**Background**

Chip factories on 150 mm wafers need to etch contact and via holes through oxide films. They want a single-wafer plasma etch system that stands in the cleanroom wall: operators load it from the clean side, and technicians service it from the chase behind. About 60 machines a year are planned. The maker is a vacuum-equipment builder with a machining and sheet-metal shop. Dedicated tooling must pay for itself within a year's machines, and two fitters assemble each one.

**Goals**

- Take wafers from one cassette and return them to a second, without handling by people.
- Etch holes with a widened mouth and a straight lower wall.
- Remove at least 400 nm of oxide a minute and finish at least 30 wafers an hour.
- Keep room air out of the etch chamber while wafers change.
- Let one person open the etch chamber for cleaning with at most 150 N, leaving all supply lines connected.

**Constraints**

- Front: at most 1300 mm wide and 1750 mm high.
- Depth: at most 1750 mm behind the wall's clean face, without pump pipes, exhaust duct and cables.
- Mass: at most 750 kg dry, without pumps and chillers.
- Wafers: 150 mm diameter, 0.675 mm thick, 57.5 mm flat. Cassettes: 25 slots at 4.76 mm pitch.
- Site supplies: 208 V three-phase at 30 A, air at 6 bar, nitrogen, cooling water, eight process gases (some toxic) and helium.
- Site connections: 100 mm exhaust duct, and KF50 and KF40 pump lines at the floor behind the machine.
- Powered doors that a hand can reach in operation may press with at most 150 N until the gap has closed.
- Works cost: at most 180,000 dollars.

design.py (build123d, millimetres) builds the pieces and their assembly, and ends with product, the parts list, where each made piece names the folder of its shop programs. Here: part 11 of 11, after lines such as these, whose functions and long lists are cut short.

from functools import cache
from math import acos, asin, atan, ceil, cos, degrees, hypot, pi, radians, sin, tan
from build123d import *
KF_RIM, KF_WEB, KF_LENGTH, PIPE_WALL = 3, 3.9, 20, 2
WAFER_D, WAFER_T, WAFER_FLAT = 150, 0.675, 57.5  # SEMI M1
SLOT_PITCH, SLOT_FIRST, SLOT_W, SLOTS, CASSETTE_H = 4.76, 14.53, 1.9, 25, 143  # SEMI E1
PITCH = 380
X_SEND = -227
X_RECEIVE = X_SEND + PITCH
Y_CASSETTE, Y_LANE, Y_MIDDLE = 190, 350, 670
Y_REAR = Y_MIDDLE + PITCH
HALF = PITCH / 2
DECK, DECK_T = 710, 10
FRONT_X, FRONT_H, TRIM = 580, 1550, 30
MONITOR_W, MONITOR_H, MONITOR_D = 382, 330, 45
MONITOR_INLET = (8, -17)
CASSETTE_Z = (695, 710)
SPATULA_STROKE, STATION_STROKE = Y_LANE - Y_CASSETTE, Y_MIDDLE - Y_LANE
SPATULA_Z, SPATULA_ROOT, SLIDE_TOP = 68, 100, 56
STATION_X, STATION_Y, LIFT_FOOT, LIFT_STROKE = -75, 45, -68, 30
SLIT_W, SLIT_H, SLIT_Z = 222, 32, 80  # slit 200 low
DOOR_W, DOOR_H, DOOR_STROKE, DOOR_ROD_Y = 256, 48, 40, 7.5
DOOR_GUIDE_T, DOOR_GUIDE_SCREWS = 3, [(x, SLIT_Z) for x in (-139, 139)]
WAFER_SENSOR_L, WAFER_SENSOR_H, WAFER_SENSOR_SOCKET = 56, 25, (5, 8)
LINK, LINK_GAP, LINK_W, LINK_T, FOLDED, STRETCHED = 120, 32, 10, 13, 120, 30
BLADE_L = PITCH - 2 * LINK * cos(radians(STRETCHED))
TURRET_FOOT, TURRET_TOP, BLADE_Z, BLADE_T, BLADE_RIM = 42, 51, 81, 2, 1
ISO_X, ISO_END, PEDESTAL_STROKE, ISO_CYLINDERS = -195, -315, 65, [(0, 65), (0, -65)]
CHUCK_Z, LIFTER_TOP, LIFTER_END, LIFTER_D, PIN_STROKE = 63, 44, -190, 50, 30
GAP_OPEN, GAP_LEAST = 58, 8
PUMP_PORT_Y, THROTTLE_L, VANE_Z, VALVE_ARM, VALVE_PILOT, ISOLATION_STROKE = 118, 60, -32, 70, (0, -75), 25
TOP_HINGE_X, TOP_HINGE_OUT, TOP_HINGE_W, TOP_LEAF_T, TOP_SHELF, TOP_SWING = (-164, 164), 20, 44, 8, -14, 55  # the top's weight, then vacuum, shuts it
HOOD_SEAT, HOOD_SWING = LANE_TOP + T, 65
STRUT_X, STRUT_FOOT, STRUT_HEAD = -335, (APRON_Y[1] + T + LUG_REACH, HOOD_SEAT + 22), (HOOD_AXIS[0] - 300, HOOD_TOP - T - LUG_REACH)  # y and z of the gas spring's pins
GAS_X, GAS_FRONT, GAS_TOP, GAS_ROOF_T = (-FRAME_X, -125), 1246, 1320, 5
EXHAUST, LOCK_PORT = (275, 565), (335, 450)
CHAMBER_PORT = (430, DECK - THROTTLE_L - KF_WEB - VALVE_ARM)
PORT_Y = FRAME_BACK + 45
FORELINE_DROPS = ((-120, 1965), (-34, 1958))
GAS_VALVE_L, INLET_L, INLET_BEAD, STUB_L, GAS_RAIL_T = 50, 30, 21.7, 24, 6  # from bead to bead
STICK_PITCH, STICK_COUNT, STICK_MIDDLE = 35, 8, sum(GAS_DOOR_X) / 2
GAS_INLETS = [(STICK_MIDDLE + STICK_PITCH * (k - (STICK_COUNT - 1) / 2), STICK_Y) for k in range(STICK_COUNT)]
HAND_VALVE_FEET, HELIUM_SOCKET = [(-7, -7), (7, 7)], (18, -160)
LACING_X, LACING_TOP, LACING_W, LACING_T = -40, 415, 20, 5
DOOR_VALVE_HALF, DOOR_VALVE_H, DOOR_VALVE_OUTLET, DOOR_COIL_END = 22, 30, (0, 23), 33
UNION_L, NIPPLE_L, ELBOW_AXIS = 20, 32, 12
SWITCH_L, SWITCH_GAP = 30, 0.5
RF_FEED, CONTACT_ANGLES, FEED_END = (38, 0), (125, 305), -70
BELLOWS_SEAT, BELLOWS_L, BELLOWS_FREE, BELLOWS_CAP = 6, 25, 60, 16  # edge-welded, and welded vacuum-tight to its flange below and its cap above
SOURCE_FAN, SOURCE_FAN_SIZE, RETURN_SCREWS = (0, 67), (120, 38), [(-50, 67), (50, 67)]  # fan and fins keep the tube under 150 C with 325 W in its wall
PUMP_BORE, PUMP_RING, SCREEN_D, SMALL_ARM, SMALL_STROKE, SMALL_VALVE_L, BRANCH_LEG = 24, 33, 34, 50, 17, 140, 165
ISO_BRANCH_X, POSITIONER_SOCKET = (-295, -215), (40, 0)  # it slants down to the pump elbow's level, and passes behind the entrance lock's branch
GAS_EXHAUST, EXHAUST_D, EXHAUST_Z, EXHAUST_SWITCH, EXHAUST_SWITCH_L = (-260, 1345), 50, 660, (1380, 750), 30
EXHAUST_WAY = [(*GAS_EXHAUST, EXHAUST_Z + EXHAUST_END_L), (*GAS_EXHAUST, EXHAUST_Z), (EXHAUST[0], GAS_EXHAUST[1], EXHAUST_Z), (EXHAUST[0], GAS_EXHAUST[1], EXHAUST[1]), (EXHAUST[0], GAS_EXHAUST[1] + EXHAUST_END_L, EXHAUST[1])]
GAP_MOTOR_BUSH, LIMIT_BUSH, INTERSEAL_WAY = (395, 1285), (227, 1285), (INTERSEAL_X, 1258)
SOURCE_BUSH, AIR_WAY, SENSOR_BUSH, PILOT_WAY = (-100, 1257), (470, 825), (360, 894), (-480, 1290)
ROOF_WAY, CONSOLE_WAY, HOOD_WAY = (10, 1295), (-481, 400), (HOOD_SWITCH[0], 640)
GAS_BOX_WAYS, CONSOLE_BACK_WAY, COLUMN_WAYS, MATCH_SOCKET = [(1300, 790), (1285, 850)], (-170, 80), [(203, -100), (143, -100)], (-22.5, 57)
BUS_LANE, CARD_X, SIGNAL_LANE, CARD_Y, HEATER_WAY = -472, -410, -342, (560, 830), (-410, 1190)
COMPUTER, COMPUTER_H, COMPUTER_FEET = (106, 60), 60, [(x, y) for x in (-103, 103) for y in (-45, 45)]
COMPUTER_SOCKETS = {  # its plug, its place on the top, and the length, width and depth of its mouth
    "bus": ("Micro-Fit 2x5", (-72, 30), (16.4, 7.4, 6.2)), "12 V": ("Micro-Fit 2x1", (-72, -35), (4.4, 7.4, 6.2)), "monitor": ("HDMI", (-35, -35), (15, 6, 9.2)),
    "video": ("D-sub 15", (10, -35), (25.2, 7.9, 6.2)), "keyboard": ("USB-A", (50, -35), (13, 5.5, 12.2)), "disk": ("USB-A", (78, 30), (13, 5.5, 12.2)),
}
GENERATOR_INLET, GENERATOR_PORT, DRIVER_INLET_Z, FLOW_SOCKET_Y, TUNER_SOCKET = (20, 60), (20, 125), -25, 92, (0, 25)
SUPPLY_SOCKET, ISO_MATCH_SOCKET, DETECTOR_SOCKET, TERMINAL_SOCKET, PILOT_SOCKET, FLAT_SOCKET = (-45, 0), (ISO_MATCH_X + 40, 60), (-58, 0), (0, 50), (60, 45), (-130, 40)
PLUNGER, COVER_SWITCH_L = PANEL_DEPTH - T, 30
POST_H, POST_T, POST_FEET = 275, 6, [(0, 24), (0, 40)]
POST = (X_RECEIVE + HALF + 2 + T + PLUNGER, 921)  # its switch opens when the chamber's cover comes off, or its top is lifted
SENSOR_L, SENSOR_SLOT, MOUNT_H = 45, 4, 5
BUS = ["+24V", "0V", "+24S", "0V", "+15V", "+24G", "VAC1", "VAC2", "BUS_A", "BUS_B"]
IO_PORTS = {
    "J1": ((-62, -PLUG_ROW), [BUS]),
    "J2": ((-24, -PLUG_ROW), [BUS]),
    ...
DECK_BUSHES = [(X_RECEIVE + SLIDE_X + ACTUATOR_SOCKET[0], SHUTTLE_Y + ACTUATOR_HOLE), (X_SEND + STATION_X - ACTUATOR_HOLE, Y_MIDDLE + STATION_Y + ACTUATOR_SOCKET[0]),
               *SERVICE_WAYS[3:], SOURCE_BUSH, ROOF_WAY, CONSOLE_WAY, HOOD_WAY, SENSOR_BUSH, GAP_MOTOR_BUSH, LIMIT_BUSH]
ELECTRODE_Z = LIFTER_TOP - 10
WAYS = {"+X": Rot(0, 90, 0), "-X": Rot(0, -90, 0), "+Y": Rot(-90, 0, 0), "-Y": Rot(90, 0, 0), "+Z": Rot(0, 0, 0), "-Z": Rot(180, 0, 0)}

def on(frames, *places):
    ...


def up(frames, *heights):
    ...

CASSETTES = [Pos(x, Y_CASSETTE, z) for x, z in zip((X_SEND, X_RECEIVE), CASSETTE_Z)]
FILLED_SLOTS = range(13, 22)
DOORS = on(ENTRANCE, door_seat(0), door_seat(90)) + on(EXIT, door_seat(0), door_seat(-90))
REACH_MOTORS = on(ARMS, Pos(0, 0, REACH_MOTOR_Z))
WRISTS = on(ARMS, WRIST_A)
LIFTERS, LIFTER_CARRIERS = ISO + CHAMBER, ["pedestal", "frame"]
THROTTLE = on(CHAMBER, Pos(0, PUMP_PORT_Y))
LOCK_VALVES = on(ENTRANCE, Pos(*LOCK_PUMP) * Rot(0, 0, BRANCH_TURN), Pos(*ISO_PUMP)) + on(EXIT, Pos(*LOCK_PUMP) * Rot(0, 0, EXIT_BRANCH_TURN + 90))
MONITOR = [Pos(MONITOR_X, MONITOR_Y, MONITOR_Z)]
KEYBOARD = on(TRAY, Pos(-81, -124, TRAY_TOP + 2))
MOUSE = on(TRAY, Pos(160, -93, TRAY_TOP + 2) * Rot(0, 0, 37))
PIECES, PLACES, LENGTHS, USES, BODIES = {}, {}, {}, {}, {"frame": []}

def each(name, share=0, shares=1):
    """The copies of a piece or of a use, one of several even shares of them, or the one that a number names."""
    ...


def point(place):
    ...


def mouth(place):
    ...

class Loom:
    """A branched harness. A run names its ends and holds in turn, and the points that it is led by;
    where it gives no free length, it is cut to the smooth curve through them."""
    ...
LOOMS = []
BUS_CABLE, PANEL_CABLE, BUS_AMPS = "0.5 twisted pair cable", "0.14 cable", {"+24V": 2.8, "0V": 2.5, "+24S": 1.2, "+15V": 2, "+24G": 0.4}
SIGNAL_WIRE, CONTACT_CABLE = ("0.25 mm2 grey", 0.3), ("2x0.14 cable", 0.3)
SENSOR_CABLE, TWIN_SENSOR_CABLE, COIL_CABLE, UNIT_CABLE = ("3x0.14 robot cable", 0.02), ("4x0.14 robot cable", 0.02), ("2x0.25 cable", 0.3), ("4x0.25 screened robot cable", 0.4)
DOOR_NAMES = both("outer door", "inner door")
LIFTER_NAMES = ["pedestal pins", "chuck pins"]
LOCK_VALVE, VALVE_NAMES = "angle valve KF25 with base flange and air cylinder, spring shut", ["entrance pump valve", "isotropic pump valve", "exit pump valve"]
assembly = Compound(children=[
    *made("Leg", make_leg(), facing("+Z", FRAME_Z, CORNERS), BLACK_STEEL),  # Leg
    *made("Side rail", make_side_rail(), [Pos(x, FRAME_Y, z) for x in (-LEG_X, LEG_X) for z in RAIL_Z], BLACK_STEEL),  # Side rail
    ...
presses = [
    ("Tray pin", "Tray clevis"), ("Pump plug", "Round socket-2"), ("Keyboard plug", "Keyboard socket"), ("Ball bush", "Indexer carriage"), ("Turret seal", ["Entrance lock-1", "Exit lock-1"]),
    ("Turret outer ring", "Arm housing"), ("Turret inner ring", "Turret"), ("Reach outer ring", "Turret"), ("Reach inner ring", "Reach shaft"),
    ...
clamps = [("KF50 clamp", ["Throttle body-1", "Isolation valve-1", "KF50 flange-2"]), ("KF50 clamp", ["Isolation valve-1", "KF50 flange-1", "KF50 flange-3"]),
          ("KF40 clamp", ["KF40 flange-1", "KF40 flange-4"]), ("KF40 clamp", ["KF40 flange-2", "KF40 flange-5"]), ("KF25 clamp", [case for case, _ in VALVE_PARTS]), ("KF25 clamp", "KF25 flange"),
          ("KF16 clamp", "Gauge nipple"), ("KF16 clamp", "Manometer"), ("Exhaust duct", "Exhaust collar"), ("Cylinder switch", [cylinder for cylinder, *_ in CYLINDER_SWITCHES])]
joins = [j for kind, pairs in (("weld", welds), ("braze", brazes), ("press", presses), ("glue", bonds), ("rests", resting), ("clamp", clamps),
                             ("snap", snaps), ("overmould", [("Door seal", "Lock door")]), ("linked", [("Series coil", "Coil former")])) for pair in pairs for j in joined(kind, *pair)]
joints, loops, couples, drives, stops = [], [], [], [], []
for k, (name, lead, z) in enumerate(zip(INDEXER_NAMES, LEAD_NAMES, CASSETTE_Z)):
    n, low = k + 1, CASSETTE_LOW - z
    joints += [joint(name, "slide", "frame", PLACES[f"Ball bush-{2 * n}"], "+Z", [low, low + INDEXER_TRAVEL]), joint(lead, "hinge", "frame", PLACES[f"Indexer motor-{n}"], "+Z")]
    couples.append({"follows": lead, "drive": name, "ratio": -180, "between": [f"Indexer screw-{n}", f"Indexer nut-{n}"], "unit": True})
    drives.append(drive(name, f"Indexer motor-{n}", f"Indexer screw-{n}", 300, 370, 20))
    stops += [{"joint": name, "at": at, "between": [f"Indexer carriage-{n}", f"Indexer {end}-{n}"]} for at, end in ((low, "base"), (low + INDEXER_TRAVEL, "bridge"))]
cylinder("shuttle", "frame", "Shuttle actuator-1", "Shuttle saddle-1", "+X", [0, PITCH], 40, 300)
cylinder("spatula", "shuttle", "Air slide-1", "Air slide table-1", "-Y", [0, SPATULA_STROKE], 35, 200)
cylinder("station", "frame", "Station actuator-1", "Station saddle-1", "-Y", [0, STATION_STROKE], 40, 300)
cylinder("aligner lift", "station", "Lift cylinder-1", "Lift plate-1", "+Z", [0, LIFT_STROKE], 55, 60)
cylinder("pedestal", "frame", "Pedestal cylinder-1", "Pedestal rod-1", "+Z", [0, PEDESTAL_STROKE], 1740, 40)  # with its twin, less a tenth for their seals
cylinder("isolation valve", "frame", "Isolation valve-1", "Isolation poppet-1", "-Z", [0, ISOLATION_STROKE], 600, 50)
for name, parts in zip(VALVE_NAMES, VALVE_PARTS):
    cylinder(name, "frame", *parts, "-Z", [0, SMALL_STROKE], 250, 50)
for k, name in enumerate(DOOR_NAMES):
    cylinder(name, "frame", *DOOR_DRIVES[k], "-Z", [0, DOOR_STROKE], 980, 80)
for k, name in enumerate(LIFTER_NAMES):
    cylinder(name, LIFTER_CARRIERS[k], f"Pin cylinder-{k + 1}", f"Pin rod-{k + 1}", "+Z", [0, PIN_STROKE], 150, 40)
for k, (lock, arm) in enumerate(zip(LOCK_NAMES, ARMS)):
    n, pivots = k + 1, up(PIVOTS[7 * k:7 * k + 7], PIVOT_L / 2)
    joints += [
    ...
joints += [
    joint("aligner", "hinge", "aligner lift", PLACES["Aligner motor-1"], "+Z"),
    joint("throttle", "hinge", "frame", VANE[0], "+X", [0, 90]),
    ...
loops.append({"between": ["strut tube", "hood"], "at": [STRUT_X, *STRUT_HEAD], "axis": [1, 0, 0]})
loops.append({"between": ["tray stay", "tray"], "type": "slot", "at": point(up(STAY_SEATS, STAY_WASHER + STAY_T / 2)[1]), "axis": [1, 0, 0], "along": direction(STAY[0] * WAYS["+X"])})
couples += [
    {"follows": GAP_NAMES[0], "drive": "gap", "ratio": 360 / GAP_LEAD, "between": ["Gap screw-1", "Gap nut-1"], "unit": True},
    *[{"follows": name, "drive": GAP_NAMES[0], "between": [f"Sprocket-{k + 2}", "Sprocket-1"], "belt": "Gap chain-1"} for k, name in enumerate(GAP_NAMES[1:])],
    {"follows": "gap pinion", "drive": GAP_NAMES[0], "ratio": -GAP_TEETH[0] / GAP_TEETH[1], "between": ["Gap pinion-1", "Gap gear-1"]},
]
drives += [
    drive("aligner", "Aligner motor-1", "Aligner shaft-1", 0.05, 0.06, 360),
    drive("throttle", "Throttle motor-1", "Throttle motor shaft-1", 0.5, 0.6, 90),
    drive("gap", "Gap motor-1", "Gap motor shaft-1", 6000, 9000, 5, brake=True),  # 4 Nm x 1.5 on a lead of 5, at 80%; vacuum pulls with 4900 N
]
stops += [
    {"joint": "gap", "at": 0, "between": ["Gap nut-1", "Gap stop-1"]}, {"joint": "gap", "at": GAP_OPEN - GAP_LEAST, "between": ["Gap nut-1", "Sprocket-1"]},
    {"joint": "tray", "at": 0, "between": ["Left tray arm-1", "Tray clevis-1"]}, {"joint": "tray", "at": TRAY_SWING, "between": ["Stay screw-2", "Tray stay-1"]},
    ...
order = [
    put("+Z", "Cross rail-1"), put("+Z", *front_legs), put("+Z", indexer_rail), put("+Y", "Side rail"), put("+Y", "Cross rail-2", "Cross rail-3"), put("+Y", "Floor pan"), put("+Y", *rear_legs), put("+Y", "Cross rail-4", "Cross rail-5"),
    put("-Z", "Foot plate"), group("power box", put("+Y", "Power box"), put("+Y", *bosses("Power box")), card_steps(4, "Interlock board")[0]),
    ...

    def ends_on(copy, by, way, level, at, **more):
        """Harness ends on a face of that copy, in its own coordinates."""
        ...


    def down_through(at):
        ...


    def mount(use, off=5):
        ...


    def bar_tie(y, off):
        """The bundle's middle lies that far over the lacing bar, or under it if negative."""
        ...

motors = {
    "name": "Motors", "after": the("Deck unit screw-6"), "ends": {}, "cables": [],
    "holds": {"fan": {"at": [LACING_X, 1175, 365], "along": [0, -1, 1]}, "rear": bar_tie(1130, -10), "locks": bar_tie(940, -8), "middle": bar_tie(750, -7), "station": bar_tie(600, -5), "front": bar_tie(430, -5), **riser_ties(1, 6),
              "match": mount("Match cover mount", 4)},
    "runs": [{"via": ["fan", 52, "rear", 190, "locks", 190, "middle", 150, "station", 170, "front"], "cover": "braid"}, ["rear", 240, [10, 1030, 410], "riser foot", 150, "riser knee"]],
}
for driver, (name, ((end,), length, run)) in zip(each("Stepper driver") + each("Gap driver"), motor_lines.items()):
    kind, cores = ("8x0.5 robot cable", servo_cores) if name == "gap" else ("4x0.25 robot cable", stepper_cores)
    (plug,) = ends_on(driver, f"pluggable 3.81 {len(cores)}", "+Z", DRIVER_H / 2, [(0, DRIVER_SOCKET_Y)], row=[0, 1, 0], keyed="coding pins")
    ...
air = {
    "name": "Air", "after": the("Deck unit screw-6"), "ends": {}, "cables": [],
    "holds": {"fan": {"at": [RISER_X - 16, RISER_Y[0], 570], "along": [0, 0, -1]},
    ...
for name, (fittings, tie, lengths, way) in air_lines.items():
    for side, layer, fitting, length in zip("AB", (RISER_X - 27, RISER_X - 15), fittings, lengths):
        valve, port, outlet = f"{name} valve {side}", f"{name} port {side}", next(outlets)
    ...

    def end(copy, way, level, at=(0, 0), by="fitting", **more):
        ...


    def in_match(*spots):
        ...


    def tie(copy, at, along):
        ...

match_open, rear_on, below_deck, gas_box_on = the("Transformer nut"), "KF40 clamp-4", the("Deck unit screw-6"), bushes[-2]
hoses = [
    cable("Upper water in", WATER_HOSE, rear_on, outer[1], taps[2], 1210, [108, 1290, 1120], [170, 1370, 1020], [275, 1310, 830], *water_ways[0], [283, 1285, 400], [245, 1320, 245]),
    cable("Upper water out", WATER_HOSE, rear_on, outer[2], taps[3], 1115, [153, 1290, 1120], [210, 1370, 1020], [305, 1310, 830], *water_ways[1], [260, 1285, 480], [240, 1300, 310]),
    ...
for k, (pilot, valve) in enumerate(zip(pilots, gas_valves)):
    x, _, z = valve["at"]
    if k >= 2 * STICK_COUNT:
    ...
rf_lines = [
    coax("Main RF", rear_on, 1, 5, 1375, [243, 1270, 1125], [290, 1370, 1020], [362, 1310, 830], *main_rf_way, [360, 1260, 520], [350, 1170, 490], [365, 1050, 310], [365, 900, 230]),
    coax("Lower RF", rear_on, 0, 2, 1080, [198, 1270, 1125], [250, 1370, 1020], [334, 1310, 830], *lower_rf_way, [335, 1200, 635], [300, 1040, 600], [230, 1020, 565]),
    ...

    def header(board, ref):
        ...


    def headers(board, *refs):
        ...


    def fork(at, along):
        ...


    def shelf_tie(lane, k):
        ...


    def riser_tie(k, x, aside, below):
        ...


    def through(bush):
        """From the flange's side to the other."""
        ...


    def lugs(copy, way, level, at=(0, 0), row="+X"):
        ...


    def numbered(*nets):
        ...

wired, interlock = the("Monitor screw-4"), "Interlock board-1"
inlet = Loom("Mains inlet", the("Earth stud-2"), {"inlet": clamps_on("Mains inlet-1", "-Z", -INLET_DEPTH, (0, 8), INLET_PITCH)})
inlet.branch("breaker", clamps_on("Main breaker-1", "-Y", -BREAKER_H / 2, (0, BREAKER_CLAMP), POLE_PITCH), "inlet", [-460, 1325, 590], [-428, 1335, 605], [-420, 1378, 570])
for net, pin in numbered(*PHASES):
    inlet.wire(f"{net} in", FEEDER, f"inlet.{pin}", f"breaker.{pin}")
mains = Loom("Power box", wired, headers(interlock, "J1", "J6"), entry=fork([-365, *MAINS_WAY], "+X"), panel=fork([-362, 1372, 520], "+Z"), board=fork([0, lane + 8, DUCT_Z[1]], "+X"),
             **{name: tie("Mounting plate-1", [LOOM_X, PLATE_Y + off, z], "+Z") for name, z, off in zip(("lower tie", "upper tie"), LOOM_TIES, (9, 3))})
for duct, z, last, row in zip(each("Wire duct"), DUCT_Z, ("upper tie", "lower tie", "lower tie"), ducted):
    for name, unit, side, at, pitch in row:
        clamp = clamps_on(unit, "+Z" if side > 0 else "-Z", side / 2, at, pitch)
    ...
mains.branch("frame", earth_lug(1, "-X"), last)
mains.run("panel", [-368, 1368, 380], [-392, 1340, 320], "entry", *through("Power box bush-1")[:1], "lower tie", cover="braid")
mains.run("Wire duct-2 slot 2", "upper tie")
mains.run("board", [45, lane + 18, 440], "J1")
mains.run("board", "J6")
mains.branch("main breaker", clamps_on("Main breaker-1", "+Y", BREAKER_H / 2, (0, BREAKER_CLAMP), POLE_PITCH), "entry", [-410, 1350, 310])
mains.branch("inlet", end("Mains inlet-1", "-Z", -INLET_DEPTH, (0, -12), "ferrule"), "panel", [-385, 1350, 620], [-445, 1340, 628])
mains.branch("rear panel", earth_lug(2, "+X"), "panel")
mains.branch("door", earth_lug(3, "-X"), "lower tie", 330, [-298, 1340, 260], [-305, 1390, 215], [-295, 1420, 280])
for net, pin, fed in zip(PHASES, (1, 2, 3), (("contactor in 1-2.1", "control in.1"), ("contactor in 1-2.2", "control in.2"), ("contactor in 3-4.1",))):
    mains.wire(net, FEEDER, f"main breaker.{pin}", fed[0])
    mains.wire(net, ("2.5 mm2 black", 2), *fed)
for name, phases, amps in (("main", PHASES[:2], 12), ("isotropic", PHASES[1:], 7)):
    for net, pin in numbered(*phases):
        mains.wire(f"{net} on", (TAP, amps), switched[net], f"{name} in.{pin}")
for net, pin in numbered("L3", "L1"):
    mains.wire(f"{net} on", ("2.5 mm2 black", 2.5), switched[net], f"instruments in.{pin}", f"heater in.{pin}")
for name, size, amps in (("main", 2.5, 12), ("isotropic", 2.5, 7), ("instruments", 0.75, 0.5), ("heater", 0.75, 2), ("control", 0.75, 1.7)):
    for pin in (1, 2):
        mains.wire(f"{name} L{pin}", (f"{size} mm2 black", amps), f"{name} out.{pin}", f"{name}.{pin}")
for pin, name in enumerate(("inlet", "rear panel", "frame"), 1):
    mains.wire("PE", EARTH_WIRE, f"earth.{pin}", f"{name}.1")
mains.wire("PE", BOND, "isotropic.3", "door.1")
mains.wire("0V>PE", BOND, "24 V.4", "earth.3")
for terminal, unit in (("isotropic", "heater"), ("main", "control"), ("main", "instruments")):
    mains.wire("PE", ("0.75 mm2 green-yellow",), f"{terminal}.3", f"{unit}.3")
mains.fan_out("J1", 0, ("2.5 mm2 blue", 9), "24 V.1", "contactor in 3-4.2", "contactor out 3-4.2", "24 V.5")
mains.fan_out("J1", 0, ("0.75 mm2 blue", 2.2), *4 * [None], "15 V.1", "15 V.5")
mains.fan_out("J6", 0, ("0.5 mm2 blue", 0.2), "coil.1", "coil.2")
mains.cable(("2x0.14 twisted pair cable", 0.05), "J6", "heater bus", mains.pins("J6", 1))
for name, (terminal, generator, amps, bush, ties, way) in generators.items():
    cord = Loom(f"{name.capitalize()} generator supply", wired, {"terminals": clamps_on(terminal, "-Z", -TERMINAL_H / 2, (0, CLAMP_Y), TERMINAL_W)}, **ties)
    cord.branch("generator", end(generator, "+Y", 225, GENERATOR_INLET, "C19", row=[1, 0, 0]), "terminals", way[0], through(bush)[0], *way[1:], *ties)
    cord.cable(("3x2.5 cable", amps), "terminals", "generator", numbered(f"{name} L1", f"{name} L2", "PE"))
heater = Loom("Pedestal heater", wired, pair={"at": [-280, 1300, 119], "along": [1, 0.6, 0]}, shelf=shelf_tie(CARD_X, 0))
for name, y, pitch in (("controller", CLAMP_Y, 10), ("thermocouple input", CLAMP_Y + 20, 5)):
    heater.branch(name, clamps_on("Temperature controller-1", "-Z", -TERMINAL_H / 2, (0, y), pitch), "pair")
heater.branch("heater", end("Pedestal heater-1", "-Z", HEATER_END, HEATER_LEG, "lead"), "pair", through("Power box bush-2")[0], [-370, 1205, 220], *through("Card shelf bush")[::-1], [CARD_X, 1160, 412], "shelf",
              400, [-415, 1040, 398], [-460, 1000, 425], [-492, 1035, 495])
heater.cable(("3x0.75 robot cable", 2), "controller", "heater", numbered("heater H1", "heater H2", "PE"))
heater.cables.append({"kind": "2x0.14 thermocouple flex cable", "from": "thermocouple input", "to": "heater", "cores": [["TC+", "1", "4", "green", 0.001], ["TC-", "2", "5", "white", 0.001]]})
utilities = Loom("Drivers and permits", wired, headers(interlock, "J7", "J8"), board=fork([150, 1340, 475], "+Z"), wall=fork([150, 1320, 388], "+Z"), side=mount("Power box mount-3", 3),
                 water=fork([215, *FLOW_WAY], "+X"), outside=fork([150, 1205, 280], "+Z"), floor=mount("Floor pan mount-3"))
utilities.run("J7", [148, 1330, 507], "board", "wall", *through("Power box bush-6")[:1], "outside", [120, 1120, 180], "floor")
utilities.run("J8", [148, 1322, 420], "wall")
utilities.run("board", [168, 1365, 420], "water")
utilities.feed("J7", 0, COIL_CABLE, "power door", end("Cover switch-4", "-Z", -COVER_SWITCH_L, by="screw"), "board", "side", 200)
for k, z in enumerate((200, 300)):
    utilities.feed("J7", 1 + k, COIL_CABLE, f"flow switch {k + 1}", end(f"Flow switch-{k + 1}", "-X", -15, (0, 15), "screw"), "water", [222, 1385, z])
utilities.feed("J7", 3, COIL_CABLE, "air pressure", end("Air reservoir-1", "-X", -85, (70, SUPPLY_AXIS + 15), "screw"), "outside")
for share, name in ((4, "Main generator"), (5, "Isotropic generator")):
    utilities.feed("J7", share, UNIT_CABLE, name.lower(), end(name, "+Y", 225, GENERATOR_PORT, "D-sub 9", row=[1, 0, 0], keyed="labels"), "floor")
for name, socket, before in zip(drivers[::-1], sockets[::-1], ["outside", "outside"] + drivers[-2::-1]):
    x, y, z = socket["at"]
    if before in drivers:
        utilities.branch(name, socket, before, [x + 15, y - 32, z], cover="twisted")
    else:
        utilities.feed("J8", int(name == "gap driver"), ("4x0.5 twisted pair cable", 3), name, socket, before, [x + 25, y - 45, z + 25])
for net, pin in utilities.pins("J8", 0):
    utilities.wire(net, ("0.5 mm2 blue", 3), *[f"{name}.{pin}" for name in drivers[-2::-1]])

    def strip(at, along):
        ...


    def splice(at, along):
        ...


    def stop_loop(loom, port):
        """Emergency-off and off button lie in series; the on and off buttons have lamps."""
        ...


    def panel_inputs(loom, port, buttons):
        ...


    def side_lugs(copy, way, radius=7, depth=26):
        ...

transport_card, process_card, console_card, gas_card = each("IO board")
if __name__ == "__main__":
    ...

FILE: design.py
    front = Loom("Front bus", wired, {**headers(interlock, "J2", "J4"), "process": header(process_card, "J1"), "transport": header(transport_card, "J2"), "console": header(console_card, "J1"), "strip": strip([477, 109, 1075], "-Z")},
                 board=fork([80, 1335, 392], "+Z"), wall=mount("Power box mount-1"), corner=mount("Power box mount-2"), **{f"shelf {k + 1}": shelf_tie(BUS_LANE, k) for k in range(5)},
                 deck=fork([*CONSOLE_WAY, 640], "+Z"), **{f"bay {n}": mount(f"Bay liner mount-{n}") for n in range(1, 5)}, inside=fork([88.5, 320, 1218], "+Y"),
                 floor=mount("Console case mount", 3), upper=mount("Reveal-2 mount-2", 3), lower=mount("Reveal-2 mount-1", 2))
    front.run("J4", [100, 1340, 480], "board", *through("Power box bush-5")[::-1], [10, 1238, 362], "wall", "corner", [-420, 1248, 388], "shelf 5", "shelf 4", "shelf 3", "shelf 2", "shelf 1", [-478, 415, 440], "deck",
              *down_through(CONSOLE_WAY)[:1], "bay 1", "bay 2", [-465, 400, 1160], [-425, 400, 1165], "bay 3", "bay 4", [70, 440, 1205], *through("Console case bush-1")[:1], "inside",
              [150, 175, 1195], "floor", [420, 135, 1175], [455, 106, 1165], *through("Console case bush-2")[:1], "upper", "strip", "lower")
    front.run("J2", [98, 1328, 432], "board")
    front.run("shelf 4", [-455, 930, 445], "process")
    front.run("transport", "deck")
    front.run("inside", "console")
    front.bus("J2", "process")
    front.bus("transport", "console")
    front.branch("on", side_lugs("Button body-4", "+X"), "strip", [474, 107, 1052])
    front.branch("off", side_lugs("Button body-5", "+X"), "strip", [478, 110, 1040])
    front.branch("emergency off", side_lugs("Stop button-1", "+X", 10, 32), "lower")
    stop_loop(front, "J4")
    front.feed("J4", 3, COIL_CABLE, "hood", end("Cover switch-1", "-Z", -COVER_SWITCH_L, by="screw"), "shelf 2", [-480, 650, 460], *down_through(HOOD_WAY)[::-1], [*HOOD_WAY, 860])
    link = Loom("Shelf bus", wired, {"process": header(process_card, "J2"), "transport": header(transport_card, "J1")})
    link.run("process", [-448, 800, 478], [-448, 680, 478], "transport")
    link.bus("process", "transport")

    # Console
    def computer_socket(name):
        plug, at, _ = COMPUTER_SOCKETS[name]
        return end("Computer-1", "+Z", COMPUTER_H, at, plug, row=[1, 0, 0], keyed="labels")

    def ready_made(loom, kind, d, first, second):
        loom.cables.append({"kind": kind, "d": d, "from": first, "to": second, "amps": 0.3})

    computer = Loom("Computer", wired, headers(console_card, "J2"))
    computer.branch("computer", computer_socket("bus"), "J2", [160, 230, 1250], [265, 280, 1262], cover="twisted")
    computer.fan_out("J2", 0, ("0.5 mm2 red", BUS_AMPS["+24V"]), "computer.1")
    computer.fan_out("J2", 0, ("0.5 mm2 blue", BUS_AMPS["0V"]), None, "computer.2")
    computer.fan_out("J2", 0, SIGNAL_WIRE, *8 * [None], "computer.9", "computer.10")
    outlet = Loom("Monitor supply", wired, {"computer": computer_socket("12 V")})
    outlet.branch("gland", end("Cord gland-1", "-Z", -14, by="lead"), "computer", [255, 200, 1250], [80, 100, 1195])
    outlet.cable(("2x0.25 cable", 2.1), "computer", "gland", numbered("+12V", "0V"))
    for name, socket, kind, far, way in (("Monitor video", "monitor", ("HDMI cable", 5), end("Monitor-1", "+Y", 0, by="HDMI", row=[1, 0, 0]), [[300, 170, 1330]]),
                                         ("Disk drive", "disk", ("USB cable", 4), end("Floppy drive-1", "-Z", -140, by="lead"), [[443, 255, 1275]])):
        lead = Loom(name, wired, {"computer": computer_socket(socket)})
        lead.branch(socket, far, "computer", *way)
        ready_made(lead, *kind, "computer", socket)

    column = Loom("Control column", wired, {**headers(console_card, "J5", "J6"), "strip": strip([401.5, 105, 1120], "-Z")}, card=fork([235, 185, 1205], "+X"), floor=fork([401.5, 102.5, 1165], "+Z"), side=mount("Control column mount"))
    column.run("J5", [185, 235, 1215], "card", [370, 115, 1205], "floor", "strip", [392, 111, 1070], "side", cover="ties")
    column.run("J6", "card")
    for n, name in enumerate(("start", "pause", "alarm"), 1):
        column.branch(name, side_lugs(f"Button body-{n}", "+Y"), "strip")
    column.branch("upper key", side_lugs("Key switch-1", "-X"), "side", [405, 104, 980])
    column.branch("lower key", side_lugs("Key switch-2", "-X"), "side")
    panel_inputs(column, "J5", ("start", "pause", "alarm"))
    column.feed("J6", 3, COIL_CABLE, "buzzer", end("Console knob-1", "-Z", -10, by="lead"), "floor", [425, 78, 1190])
    for name, kind, depth in (("video", ("VGA cable", 4), 10), ("keyboard", ("USB cable", 3), 18)):
        socket = end(f"{name.capitalize()} socket-1", "+Y", 4 if name == "video" else 8, (0, 3 - depth), "solder")
        column.branch(name, computer_socket(name), "floor", [395, 150, 1275])
        column.branch(f"{name} socket", socket, "side")
        ready_made(column, *kind, name, f"{name} socket")

    # The bus to the gas box, with the rear strip and the switches of chamber cover and gas door
    rear = Loom("Rear bus", wired, {**headers(gas_card, "J1", "J2", "J3", "J6"), "bus": header(interlock, "J3"), "J5": header(interlock, "J5"), "strip": strip([-525, 1362, 1085], "+Z"), "splice": splice([-265, 1335, 755], "-X")},
                roof=fork([*ROOF_WAY, 615], "+Z"), deck=fork([*ROOF_WAY, 725], "+Z"), corner=mount("Deck mount-2", 3), post=tie("Switch post-1", [POST[0] + POST_T + 3, POST[1] + 10, 870], "+Z"), card=fork([-190, 1335, 775], "+X"), plugs=fork([-370, 1335, 740], "+X"),
                floor=mount("Gas box floor mount"), lower=mount("Gas box mount-1"), upper=mount("Gas box mount-2"))
    rear.run("bus", [20, 1328, 545], "roof", "deck", [-40, 1299, 785], *through("Gas box bush-1"), "card", "splice", "plugs", "floor", [-520, 1355, 750], "lower", "upper", "strip", cover="ties")
    rear.run("J5", [52, 1328, 545], "roof")
    for ref, hold in (("J1", "card"), ("J2", "plugs"), ("J3", "plugs"), ("J6", "plugs")):
        rear.run(hold, ref)
    rear.bus("bus", "J1")
    for name, copy, depth, hold in (("start", "Button body-6", 32, "strip"), ("pause", "Button body-7", 32, "strip"), ("on", "Button body-8", 32, "strip"), ("off", "Button body-9", 32, "strip"),
                                    ("upper key", "Key switch-3", 32, "strip"), ("lower key", "Key switch-4", 32, "upper"), ("emergency off", "Stop button-2", 40, "upper"),
                                    ("hour meter", "Hour meter-1", 30, "lower"), ("service", "Round socket-1", 20, "lower"), ("pumps", "Round socket-2", 20, "floor")):
        rear.branch(name, lugs(copy, "-Z", -depth), hold)
    stop_loop(rear, "J5")
    panel_inputs(rear, "J3", ("start", "pause"))
    rear.feed("J5", 3, COIL_CABLE, "chamber cover", end("Cover switch-2", "-Z", -COVER_SWITCH_L, by="screw"), "deck", [60, 1345, 735], [300, 1345, 722], [430, 1310, 722], "corner", [400, 985, 745], "post", [412, 925, 950])
    rear.branch("gas door", end("Cover switch-3", "-Z", -COVER_SWITCH_L, by="screw"), "lower", [-465, 1355, 925])
    rear.branch("exhaust", end("Exhaust switch-1", "+Z", EXHAUST_SWITCH_L, by="screw"), "card")
    rear.spliced("J5", 4, {"exhaust": ["+24I", "EXHAUST"], "gas door": ["EXHAUST", "GAS_DOOR"]})
    rear.cable(CONTACT_CABLE, "J5", "pumps", rear.pins("J5", 5))
    rear.cable(CONTACT_CABLE, "J5", "hour meter", rear.pins("J5", 6))
    rear.cable(SENSOR_CABLE, "J2", "service", [(net, BUS.index(net) + 1) for net in ("0V", "BUS_A", "BUS_B")])

    # Gas box and the units on the deck
    def m8(copy, way, level, at=(0, 0), poles=4):
        return end(copy, way, level, at, f"M8 {poles}", keyed="labels")

    def flow_socket(copy, way="-Z", level=-38, at=(0, FLOW_SOCKET_Y)):
        return end(copy, way, level, at, "pluggable 3.81 4", row=[0, 1, 0], keyed="labels", fitted_in_place=True)

    units = Loom("Gas box units", wired, {**headers(gas_card, "J7", "J8"), "splice": splice([-203, 1315, 790], "+Z")}, wall=fork([-150, *GAS_BOX_WAYS[1]], "+X"), outside=fork([-100, *GAS_BOX_WAYS[1]], "+X"), post=mount("Deck mount-1", 3),
                 lid=mount("Entrance lid mount-2"), source=mount("Entrance lid mount-1", 3), box=mount("Source shield mount", 2))
    units.run("J8", [-240, 1312, 800], [-195, 1305, 815], "wall", "outside", [-72, 1250, 868], [-100, 1212, 868], "lid", "source")
    units.run("source", [-352, 1195, 890], [-340, 1145, 1045], "box", cover="braid")
    units.run("J7", "splice", [-188, 1295, 832], "wall")
    units.feed("J8", 0, UNIT_CABLE, "isotropic match", m8("Isotropic match-1", "+Y", 75, ISO_MATCH_SOCKET), "lid")
    units.feed("J8", 1, UNIT_CABLE, "main match", end("Round socket-5", "+Z", 8, by="M23 12"), "outside", [-20, 1315, 790], "post", 520, [150, 1350, 800], [135, 1385, 980], [130, 1320, 1090])
    units.feed("J8", 3, UNIT_CABLE, "pilot valves", m8("Pilot terminal-1", "-Z", -30, PILOT_SOCKET), "J8", [-285, 1325, 812], [-290, 1325, 770], [-255, 1298, 772])
    units.branch("manometer", m8("Manometer-2", "+Z", 121), "source", [-380, 1200, 960], [-408, 1192, 1075])
    units.branch("cut-out", end("Source cut-out-1", "+Z", 16, by="lead"), "box", [-345, 975, 1080], [-390, 940, 1078])
    units.spliced("J7", 3, {"manometer": ["+15V", "AN4", "0V", "SET_POINT"], "cut-out": ["SET_POINT", "VAC2"]})
    units.branch("fan", end("Source fan-1", "+X", SOURCE_FAN_SIZE[0] / 2, (30, 19), "lead"), "box", [-333, 975, 1068])
    units.cable(CONTACT_CABLE, "J8", "fan", units.pins("J8", 2)[::2])
    sticks = [f"flow controller {n}" for n in range(STICK_COUNT, 0, -1)]
    for name, copy, before in zip(sticks, each("Flow controller")[::-1], ["J8"] + sticks):
        x, y, z = flow_socket(copy)["at"]
        way = [[x + STICK_PITCH / 2, y, z - 32]] if before in sticks else [[-245, 1335, 828], [-165, 1355, 850], [-160, 1358, 1070]]
        units.branch(name, flow_socket(copy), before, *way)
        units.cable(("4x0.25 twisted pair cable", 1.6), before, name, numbered(*IO_PORTS["J8"][1][4]) if before in sticks else units.pins("J8", 4))
    units.feed("J8", 5, UNIT_CABLE, "helium", {**flow_socket("Helium controller-1", "-X", 56, HELIUM_SOCKET), "after": rear_on}, "outside", [-75, 1330, 845], [-112, 1420, 845], [-100, 1475, 835])
    units.feed("J7", 2, ("3x0.25 cable", 0.1), "endpoint", m8("Endpoint detector-1", "+X", -25, DETECTOR_SOCKET, 3), "outside", [40, 1300, 810])

    tuner = Loom("Tuner", match_open, {"socket": lugs("Round socket-5", "-Z", -20)}, floor=mount("Match case mount", 3))

    tuner.branch("tuner", end("Tuner-1", "-X", -75, TUNER_SOCKET, "Micro-Fit 2x3", row=[0, 0, 1]), "socket", *in_match((-80, 65, 25)), "floor", *in_match((-112, -70, 35)))
    tuner.branch("fan", end("Match fan-1", "-Y", -40, (-22.5, 20), "lead"), "socket", *in_match((-22.5, 85, 80)))
    for net, pin in numbered(*IO_PORTS["J8"][1][1]):
        tuner.wire(net, SIGNAL_WIRE, f"socket.{pin}", f"tuner.{pin}")
    tuner.wire("+24S", SIGNAL_WIRE, "socket.1", "fan.1")
    tuner.wire("0V", SIGNAL_WIRE, "socket.3", "fan.2")

    # Sensors and valves under the deck
    def position_switch(n):
        return end(f"Position switch-{n}", "-Z", -SWITCH_L, by="lead")

    def cylinder_switch(n):
        return end(f"Cylinder switch-{n}", "+X", SENSOR_L / 2, (0, 3.5), "lead")

    def vent_coil(n, way):
        return end(f"Vent valve-{n}", way, 16 if way[0] == "+" else -16, (0, -55), "lead")

    transport = Loom("Transport", wired, {**headers(transport_card, "J3", "J4", "J5", "J6", "J7", "J8"), "splice": splice([-420, 490, 447], "+X")}, card=fork([-385, 415, 445], "+Y"), shelf=shelf_tie(SIGNAL_LANE, 0),
                     **{f"rail {n}": mount(f"Cross rail-6 mount-{n}", 4) for n in (1, 2, 3)}, bar=bar_tie(460, 8), riser=riser_tie(0, 70, -16, 1), knee=riser_tie(0, 300, -14, 1))
    transport.run("J6", "splice")
    for ref in ("J3", "J4", "J5", "splice", "J7"):
        transport.run(ref, "card", cover="braid")
    transport.run("J8", [-440, 520, 462], "card", cover="braid")
    transport.run("card", "shelf", [-300, 195, 392], [-227, 178, 395], "rail 1", [LACING_X, 181, 386], "rail 2", "rail 3", cover="braid")
    transport.run("card", [-320, 355, 435], [-110, 360, 425], "bar", [-10, 525, 420], "riser", "knee", cover="braid")
    for port, share, kind, name, far, *way in (
        ("J3", 0, TWIN_SENSOR_CABLE, "exit outer door", cylinder_switch(3), "bar", [-58, 630, 520]),
        ("J3", 1, TWIN_SENSOR_CABLE, "exit inner door", cylinder_switch(4), "riser", [125, 545, 440], [130, 620, 470], [100, 790, 480], [145, 875, 570]),
        ("J3", 2, SENSOR_CABLE, "exit turn", position_switch(6), "riser", [105, 590, 465], [105, 740, 520], [140, 775, 620], [150, 752, 680]),
        ("J3", 3, SENSOR_CABLE, "exit reach", position_switch(8), "riser", 430, [125, 538, 440], [190, 555, 500], [240, 640, 560]),
        ("J4", 0, TWIN_SENSOR_CABLE, "aligner lift", cylinder_switch(9), "bar", 560, [-100, 630, 470], [-190, 750, 620]),
        ("J4", 1, TWIN_SENSOR_CABLE, "spatula", end("Cylinder switch-10", "+Y", 3, (17, 3.5), "lead"), "bar", 505, [-70, 530, 480], [-150, 445, 600]),
        ("J5", 0, SENSOR_CABLE, "send indexer", position_switch(1), "shelf", [-290, 255, 388], [-215, 240, 372]),
        ("J5", 1, SENSOR_CABLE, "receive indexer", position_switch(2), "rail 2", [120, 182, 375], [175, 205, 372]),
        ("J5", 2, SENSOR_CABLE, "send cassette", position_switch(3), "rail 1", 430, [-55, 185, 450], [-120, 175, 560]),
        ("J5", 3, SENSOR_CABLE, "receive cassette", position_switch(4), "rail 3", 420, [325, 180, 450], [260, 172, 570]),
        ("J7", 0, SENSOR_CABLE, "exit gauge", m8("Lock gauge-2", "-Z", -90, poles=3), "knee"),
        ("J8", 0, UNIT_CABLE, "air valves", m8("Valve terminal-1", "-Y", -125, TERMINAL_SOCKET), "knee", [390, 510, 520], [402, 484, 700], [410, 420, 755], [438, 375, 760]),
    ):
        transport.feed(port, share, kind, name, far, *way)

    def through_switch(loom, share, name, coil, switch):
        """A coil on an output of J6, in series with a switch; each is given as its end and its way."""
        (supply, output), link = IO_PORTS["J6"][1][share], name.upper().replace(" ", "_")
        loom.branch(name, *coil)
        loom.branch(f"{name} switch", *switch)
        loom.spliced("J6", share, {f"{name} switch": [supply, link], name: [link, output]})

    def door_coil(n):
        return end(f"Door valve-{n}", "+Y", DOOR_COIL_END, (0, DOOR_VALVE_H / 2), "lead")

    def atmosphere_switch(n):
        return end(f"Lock gauge-{n}", "+X", 16, (0, -75), "lead")

    through_switch(transport, 0, "exit vent", (vent_coil(2, "-Y"), "bar", [25, 610, 480], [40, 750, 620]), (atmosphere_switch(2), "knee", [335, 535, 450], [260, 520, 590]))
    through_switch(transport, 1, "exit door valve", (door_coil(2), "bar", [-25, 590, 465]), (cylinder_switch(12), "bar", [0, 640, 480]))

    process = Loom("Process", wired, {**headers(process_card, "J3", "J4", "J5", "J6", "J7", "J8"), "splice": splice([-415, 820, 455], "+Y")}, card=fork([-372, 945, 445], "+Y"), **{f"shelf {k}": shelf_tie(SIGNAL_LANE, k) for k in (1, 2, 3)},
                   riser=riser_tie(1, 20, -14, -9), knee=riser_tie(1, 290, -14, 1), lid=mount("Exit lid mount", 2), gap=mount("Gap guard-2 mount", 4),
                   motor=tie("Reach motor-1", point(REACH_MOTORS[0] * Pos(0, 19.5, -60)), "+Z"))
    process.run("J6", "splice")
    for ref in ("J3", "J4", "J5", "splice", "J7", "J8"):
        process.run(ref, "card", cover="braid")
    process.run("card", "shelf 1", "shelf 2", "shelf 3")
    process.run("card", 414, [-335, 975, 450], [-60, 972, 443], "riser", "knee", [335, 1010, 480], [275, 1120, 625], [240, 1250, 640], *down_through(LIMIT_BUSH)[::-1], [240, 1300, 815], "gap", cover="braid")
    for port, share, kind, name, far, *way in (
        ("J3", 0, SENSOR_CABLE, "entrance turn", position_switch(5), "card", [-350, 1005, 530], [-345, 1015, 640], [-312, 1040, 680]),
        ("J3", 1, SENSOR_CABLE, "entrance reach", position_switch(7), "shelf 1", [-325, 1115, 398], [-262, 1112, 412], [-229, 1074, 470], "motor", [-227, 1085, 570], [-227, 1112, 590]),
        ("J3", 2, SENSOR_CABLE, "gap shut", position_switch(9), "gap", *through("Gap guard-2 bush")),
        ("J3", 3, SENSOR_CABLE, "gap open", position_switch(10), "gap", *through("Gap guard-2 bush")),
        ("J4", 0, TWIN_SENSOR_CABLE, "entrance outer door", cylinder_switch(1), "J4"),
        ("J4", 1, TWIN_SENSOR_CABLE, "entrance inner door", cylinder_switch(2), "riser", [-18, 1000, 480]),
        ("J4", 2, TWIN_SENSOR_CABLE, "chuck pins", cylinder_switch(8), "riser", [90, 965, 435], [140, 1010, 440]),
        ("J4", 3, SENSOR_CABLE, "aligner vacuum", end("Ejector-1", "+X", 20, (0, 60), "lead"), "riser", [45, 960, 370], [-30, 900, 230]),
        ("J5", 0, TWIN_SENSOR_CABLE, "pedestal up", cylinder_switch(5), "shelf 1", [-375, 1140, 470]),
        ("J5", 1, TWIN_SENSOR_CABLE, "pedestal down", cylinder_switch(6), "card", [-415, 945, 520]),
        ("J5", 2, TWIN_SENSOR_CABLE, "pedestal pins", cylinder_switch(7), "shelf 1", 230, [-365, 1000, 392], [-415, 1015, 405]),
        ("J5", 3, SENSOR_CABLE, "wafer sensor", m8("Wafer sensor-1", "+Y", WAFER_SENSOR_L / 2, WAFER_SENSOR_SOCKET, 3), "knee", [345, 950, 460], *down_through(SENSOR_BUSH)[::-1],
         [351, 895, 835], [346, 870, 872], [333, 845, 872], "lid"),
        ("J6", 1, COIL_CABLE, "ejector", end("Ejector-1", "+X", 20, (0, 40), "lead"), "riser", [52, 955, 365], [-20, 895, 220]),
        ("J6", 2, COIL_CABLE, "helium dump", end("Helium dump valve", "+X", 16, (0, -55), "lead"), "knee", [330, 985, 460], [318, 1005, 625]),
        ("J7", 0, SENSOR_CABLE, "entrance gauge", m8("Lock gauge-1", "-Z", -90, poles=3), "riser", [-70, 1020, 460], [-125, 1130, 510]),
        ("J7", 1, SENSOR_CABLE, "flat sensor", m8("Flat sensor-1", "+Y", 10, FLAT_SOCKET, 3), "J7", *down_through(DECK_BUSHES[1])[::-1], [-378, 770, 755]),
        ("J7", 2, UNIT_CABLE, "manometer", m8("Manometer-1", "+Z", 121), "riser", [55, 985, 455]),
        ("J7", 3, SENSOR_CABLE, "throttle angle", end("Throttle motor-1", "-Y", -17, (0, -17), "lead"), "knee", [322, 1015, 480], [240, 1118, 605], [212, 1125, 665]),
        ("J8", 0, UNIT_CABLE, "chuck supply", m8("Chuck supply-1", "+Z", 90, SUPPLY_SOCKET), "riser"),
        ("J8", 1, UNIT_CABLE, "upper chiller", lugs("Round socket-3", "-Z", -20), "shelf 3", 250, [-350, 1360, 340], [-390, 1370, 285]),
        ("J8", 2, UNIT_CABLE, "lower chiller", lugs("Round socket-4", "-Z", -20), "shelf 3", 240, [-342, 1360, 340], [-355, 1368, 275]),
        ("J8", 4, UNIT_CABLE, "isotropic valve", m8("Control valve-1", "-Z", 2 - SMALL_VALVE_L, POSITIONER_SOCKET), "shelf 2", [-360, 1235, 415], [-405, 1205, 485]),
    ):
        process.feed(port, share, kind, name, far, *way)
    through_switch(process, 0, "entrance vent", (vent_coil(1, "+Y"), "card", [-345, 1000, 500], [-322, 1022, 620]), (atmosphere_switch(1), "riser", [-62, 1020, 465], [-88, 1140, 580]))
    through_switch(process, 3, "entrance door valve", (door_coil(1), "card", [-300, 925, 465], [-200, 885, 485]), (cylinder_switch(11), "card", [-290, 935, 485], [-235, 908, 540]))

    def slot_level(k, slot):
        """The indexer's position at which that slot's wafer just lies on the spatula."""
        return round(DECK + SPATULA_Z - CASSETTE_Z[k] - (SLOT_FIRST - SLOT_W / 2 + slot * SLOT_PITCH), 1)

    def scene(seconds, moves, turns=(0, 0)):
        return {"move": {**moves, "entrance turn": turns[0], "exit turn": turns[1]}, "seconds": seconds}

    def flow(medium, bar, inlet, outlet, clear, **valves):
        return {"of": medium, "bar": bar, "in": point(inlet), "out": point(outlet), "bore": clear, **valves}

    def pumped(port, foreline, clear, valve, stroke, **more):
        return flow("air", 1, port, Pos(*FORELINE_DROPS[foreline], KF_LENGTH / 2), clear, open={valve: stroke, **more}, shut={valve: 0})

    REACH, GAP_TRAVEL = FOLDED - STRETCHED, GAP_OPEN - GAP_LEAST
    product = {
        "name": "Single-wafer plasma etcher",
        "yearly": 60,
        "pieces": PIECES,
        "bodies": BODIES,
        "joins": joins,
        "joints": joints,
        "loops": loops,
        "couples": couples,
        "stops": stops,
        "drives": drives,
        "springs": [{"copy": copy, "from": [carrier, point(PLACES[copy])], "to": [pins, point(PLACES[copy] * Pos(0, 0, BELLOWS_L))]} for copy, carrier, pins in zip(each("Lifter bellows"), LIFTER_CARRIERS, LIFTER_NAMES)]
                   + [{"copy": "Strut rod-1", "from": ["frame", [STRUT_X, *STRUT_FOOT]], "to": ["hood", [STRUT_X, *STRUT_HEAD]]}],
        "tools": [
            *[{"on": f"Cassette platform-{k + 1}", "at": point(place), "payload_kg": 1.5} for k, place in enumerate(CASSETTES)],
            *[{"on": f"Blade-{k + 1}", "at": point(wrist * Pos(BLADE_L, 0, BLADE_Z + BLADE_T)), "payload_kg": 0.03} for k, wrist in enumerate(WRISTS)],
            {"on": "Spatula-1", "at": point(PLACES["Spatula-1"]), "payload_kg": 0.03},
            {"on": "Aligner chuck-1", "at": [X_SEND, Y_MIDDLE, DECK + 60], "payload_kg": 0.03},
            {"on": "Pedestal-1", "at": [X_SEND + ISO_X, Y_REAR, DECK + CHUCK_Z], "payload_kg": 0.03},
        ],
        "carries": [{"on": ["Tray-1"], "newtons": 100}],  # the operator's hands
        "order": order,

        # Supplies, with their harnesses in quotes:
        #   208 V three-phase 30 A: inlet, "Mains inlet", main breaker, "Power box". Through the contactor and a breaker each: main generator 12 A and isotropic generator 7 A
        #   (their "supply" cords), the pedestal heater 2 A by its temperature controller ("Pedestal heater"), and the 15 V supply. The 24 V supply is always on.
        #   24 V 12 A, fused on the interlock board: stop loop 1 A, cards and computer 5 A; through the contactor: relays 1 A, valves and tuners 4 A, steppers 5 A, gap motor 5 A.
        #   15 V 4 A: flow controllers, manometers, endpoint detector, control valve, angle sensor. From the computer: 12 V 2 A ("Monitor supply", "Monitor lead") and 5 V ("Keyboard and mouse", "Disk drive").
        # Stops: both emergency-off and both off buttons ("Front bus", "Rear bus") and the power door's switch ("Drivers and permits") lie in series with the contactor's coil.
        # Interlocks: hood and chamber cover switches ("Front bus", "Rear bus") feed the motion relay; with the manometers' set points, and for the main generator both water flow
        #   switches ("Drivers and permits"), they feed the RF relays; the source's cut-out lies in series with its manometer's set point.
        #   Each lock's atmosphere switch lies in series with its vent valve, and each outer door's second cylinder switch with its two-pressure valve.
        #   Exhaust switch, gas door switch ("Rear bus") and air pressure switch feed the gas relay.
        # Control: the computer ("Computer") talks RS-485 to four IO boards ("Front bus", "Shelf bus", "Rear bus"), the drivers, both generators and the temperature controller.
        #   "Transport": indexer and cassette switches; spatula and aligner lift switches; the exit lock's door and arm switches, gauge and vent valve; the air valve terminal.
        #   "Process": the same for the entrance lock; gap limits; pedestal and pin switches; flat and wafer sensors, ejector, main manometer, chuck supply, both chillers' sockets,
        #   the throttle's angle sensor, the helium dump valve and the isotropic control valve.
        #   "Gas box units": flow controllers, helium, pilot valves, isotropic manometer, match, fan and cut-out, endpoint detector, and by "Tuner" the main tuner and its fan.
        #   "Control column" and "Rear bus": buttons, lamps, key switches, buzzer, hour meter.
        # Each motor has its own driver ("Drivers and permits") and a cable in "Motors"; the gap motor's brake holds when it is dead. Each cylinder has 5.5 bar by "Air".
        # RF: the 400 kHz generator feeds tuner, series coil and transformer, whose two ends drive the upper electrode by its stem and the lower one by coax and rod;
        # the 13.56 MHz generator feeds the isotropic match and the two bands; the chuck supply reaches the chuck's two buried electrodes by the contact probes.
        # The pumps stand apart: their start and emergency-off contacts leave by the pump cable.
        "harnesses": [
            motors, air, *hoses, *rf_lines, *LOOMS,
            {"name": "Keyboard and mouse", "after": "Keyboard plug-1",
             "ends": {"plug": {"on": "Keyboard socket-1", "drawn": "Keyboard plug-1", "by": "USB-A", **mouth(PLACES["Keyboard plug-1"] * Pos(0, 0, 30))},
                      "keyboard": {"on": "Keyboard-1", "by": "lead", **mouth(KEYBOARD[0] * Pos(122, 82, 9) * WAYS["+Y"])},
                      "mouse": {"on": "Mouse-1", "by": "lead", **mouth(MOUSE[0] * Pos(0, 59, 7) * WAYS["+Y"])}},
             "holds": {"tape": {"by": "tape", "on": "Sill-1", "at": [468, 10, 729], "along": [-0.3, -0.86, -0.42]}},
             "runs": [["plug", 66, "tape"], ["tape", 245, [445, -22, 705], [340, -24, 696], "keyboard"], ["tape", 205, [445, -26, 720], [390, -30, 730], [352, -45, 715], "mouse"]],
             "cables": [{"kind": "white USB cable", "d": 2.6, "from": "plug", "to": end, "amps": 0.1} for end in ("keyboard", "mouse")]},
            {"name": "Monitor lead", "after": "Monitor bracket-1",
             "ends": {"gland": ends_on("Cord gland-1", "lead", "+Z", 12, [(0, 0)])[0], "monitor": ends_on("Monitor-1", "barrel", "-Z", 25 - MONITOR_H / 2, [MONITOR_INLET])[0]},
             "runs": [{"via": ["gland", 216, *[point(MONITOR[0] * Pos(at)) for at in ((-168, -11, -150), (-135, -17, -152), (-88, -18, -165), (-45, -18, -178), (-8, -18, -180))], "monitor"], "dressed": True}],
             "cables": [{"kind": "2x0.25 cable", "d": 3.8, "from": "gland", "to": "monitor", "cores": [["+12V", "1", "1", "red", 2.1], ["0V", "2", "2", "black", 2.1]]}]},
            {"name": "Pump cable", "after": "Pump plug-1",
             "ends": {"plug": {"on": "Round socket-2", "drawn": "Pump plug-1", "by": "M23 12", **mouth(PLACES["Pump plug-1"] * Pos(0, 40, 44) * WAYS["+Y"])},
                      "pumps": {"by": "open", "at": [-545, 1530, 12], "out": [0, 0, 1]}},
             "runs": [["plug", 745, [-455, 1490, 500], [-450, 1495, 300], [-535, 1525, 130], "pumps"]],
             "cables": [{"kind": "12x1 control cable", "d": 14, "from": "plug", "to": "pumps", "amps": 1}]},
        ],
        "show": [
            scene(0.8, {"send indexer": slot_level(0, FILLED_SLOTS[0]) + 1, "receive indexer": 55, "exit outer door": DOOR_STROKE, "isolation valve": ISOLATION_STROKE, "throttle": 60, "gap": GAP_TRAVEL, "pedestal": PEDESTAL_STROKE}),
            scene(0.6, {"spatula": SPATULA_STROKE, "exit reach": REACH}),
            scene(0.6, {"spatula": 0, "exit reach": 0, "station": STATION_STROKE}),
            scene(0.4, {"aligner lift": LIFT_STROKE, "exit outer door": 0, "entrance outer door": DOOR_STROKE, "send indexer": 70}),
            scene(0.6, {"shuttle": PITCH, "pedestal": 0}),
            scene(0.6, {"station": 0, "aligner": 360, "gap": 0, "throttle": 90}),
            scene(0.6, {"entrance reach": REACH, "exit inner door": DOOR_STROKE, "chuck pins": PIN_STROKE, "pedestal pins": PIN_STROKE}, (0, -90)),
            scene(0.6, {"aligner lift": 0, "exit reach": REACH, "pedestal pins": 0}, (0, -90)),
            scene(0.6, {"entrance reach": 0, "chuck pins": 0}, (0, -90)),
            scene(0.6, {"entrance outer door": 0, "entrance inner door": DOOR_STROKE, "exit reach": 0, "shuttle": 0, "send indexer": 0, "receive indexer": 0, "isolation valve": 0}, (90, -90)),
            scene(1, {"hood": HOOD_SWING, "chamber top": TOP_SWING}, (90, -90)),  # vented, and opened for cleaning
        ],
        "spec": {
            "size": [2 * FRONT_X, None, FRONT_H],
            "grams": 620000,
            "volts": 208, "watts": 6000, "wafer": WAFER_D, "mbar": 0.01, "bar": 5.5, "range_c": [10, 100], "hot": {"Pedestal heater-1": 120},
            "meets": ["CF4 plasma", "CHF3 plasma", "NF3 plasma", "O2 plasma"],
            "vacuum": ["Lower chamber-1", "Upper chamber-1", "Entrance lock-1", "Exit lock-1", "Isotropic chamber-1"],
            "flows": [
                pumped(THROTTLE[0] * Pos(0, 0, -3), 0, 16, "isolation valve", ISOLATION_STROKE, throttle=90),
                *[pumped(valve * Pos(0, 0, -10), line, 8, name, SMALL_STROKE) for name, valve, line in zip(VALVE_NAMES, LOCK_VALVES, (1, 0, 1))],
                flow("water", 4, *up([PLACES[post] for post in each("Water post")], FEED_END - ELECTRODE_Z + 5), 6),
                flow("water", 4, *up([PLACES[union] for union in each("Water union")], UNION_L - 5), 6),
                flow("air", 0.01, Pos(EXHAUST_WAY[0]) * Pos(0, 0, -15), Pos(EXHAUST_WAY[-1]) * Pos(0, -15, 0), 40),
                *[flow("air", 1, *on([seat], Pos(0, -DOOR_GUIDE_T / 2, SLIT_Z), Pos(0, 20, SLIT_Z)), SLIT_H - 2, open={name: DOOR_STROKE}, shut={name: 0}) for name, seat in zip(DOOR_NAMES, DOORS)],
            ],
            "mates": [
                ["KF50 flange-2", "KF50 flange", [CHAMBER_PORT[0], PORT_Y, CHAMBER_PORT[1]], [0, 1, 0]],
                ["KF40 flange-1", "KF40 flange", [LOCK_PORT[0], PORT_Y, LOCK_PORT[1]], [0, 1, 0]],
                ["Throttle body-1", "KF50 flange", point(PLACES["Throttle body-1"]), [0, 0, -1]],
                ["Lower chamber-1", "slit 200 low", [X_RECEIVE, Y_REAR - HALF, DECK + SLIT_Z], [0, -1, 0]],
                ["Gas inlet-1", "face seal 1/4 male", [*GAS_INLETS[0], GAS_TOP + INLET_BEAD], [0, 0, 1]],
                ["Electrostatic chuck-1", "wafer chuck 150"],
                ["Edge ring-1", "wafer pocket 150"],
                ["Pedestal-1", "wafer pocket 150"],
                ["Cassette-1", "wafer slots 150"],
            ],
        },
    }
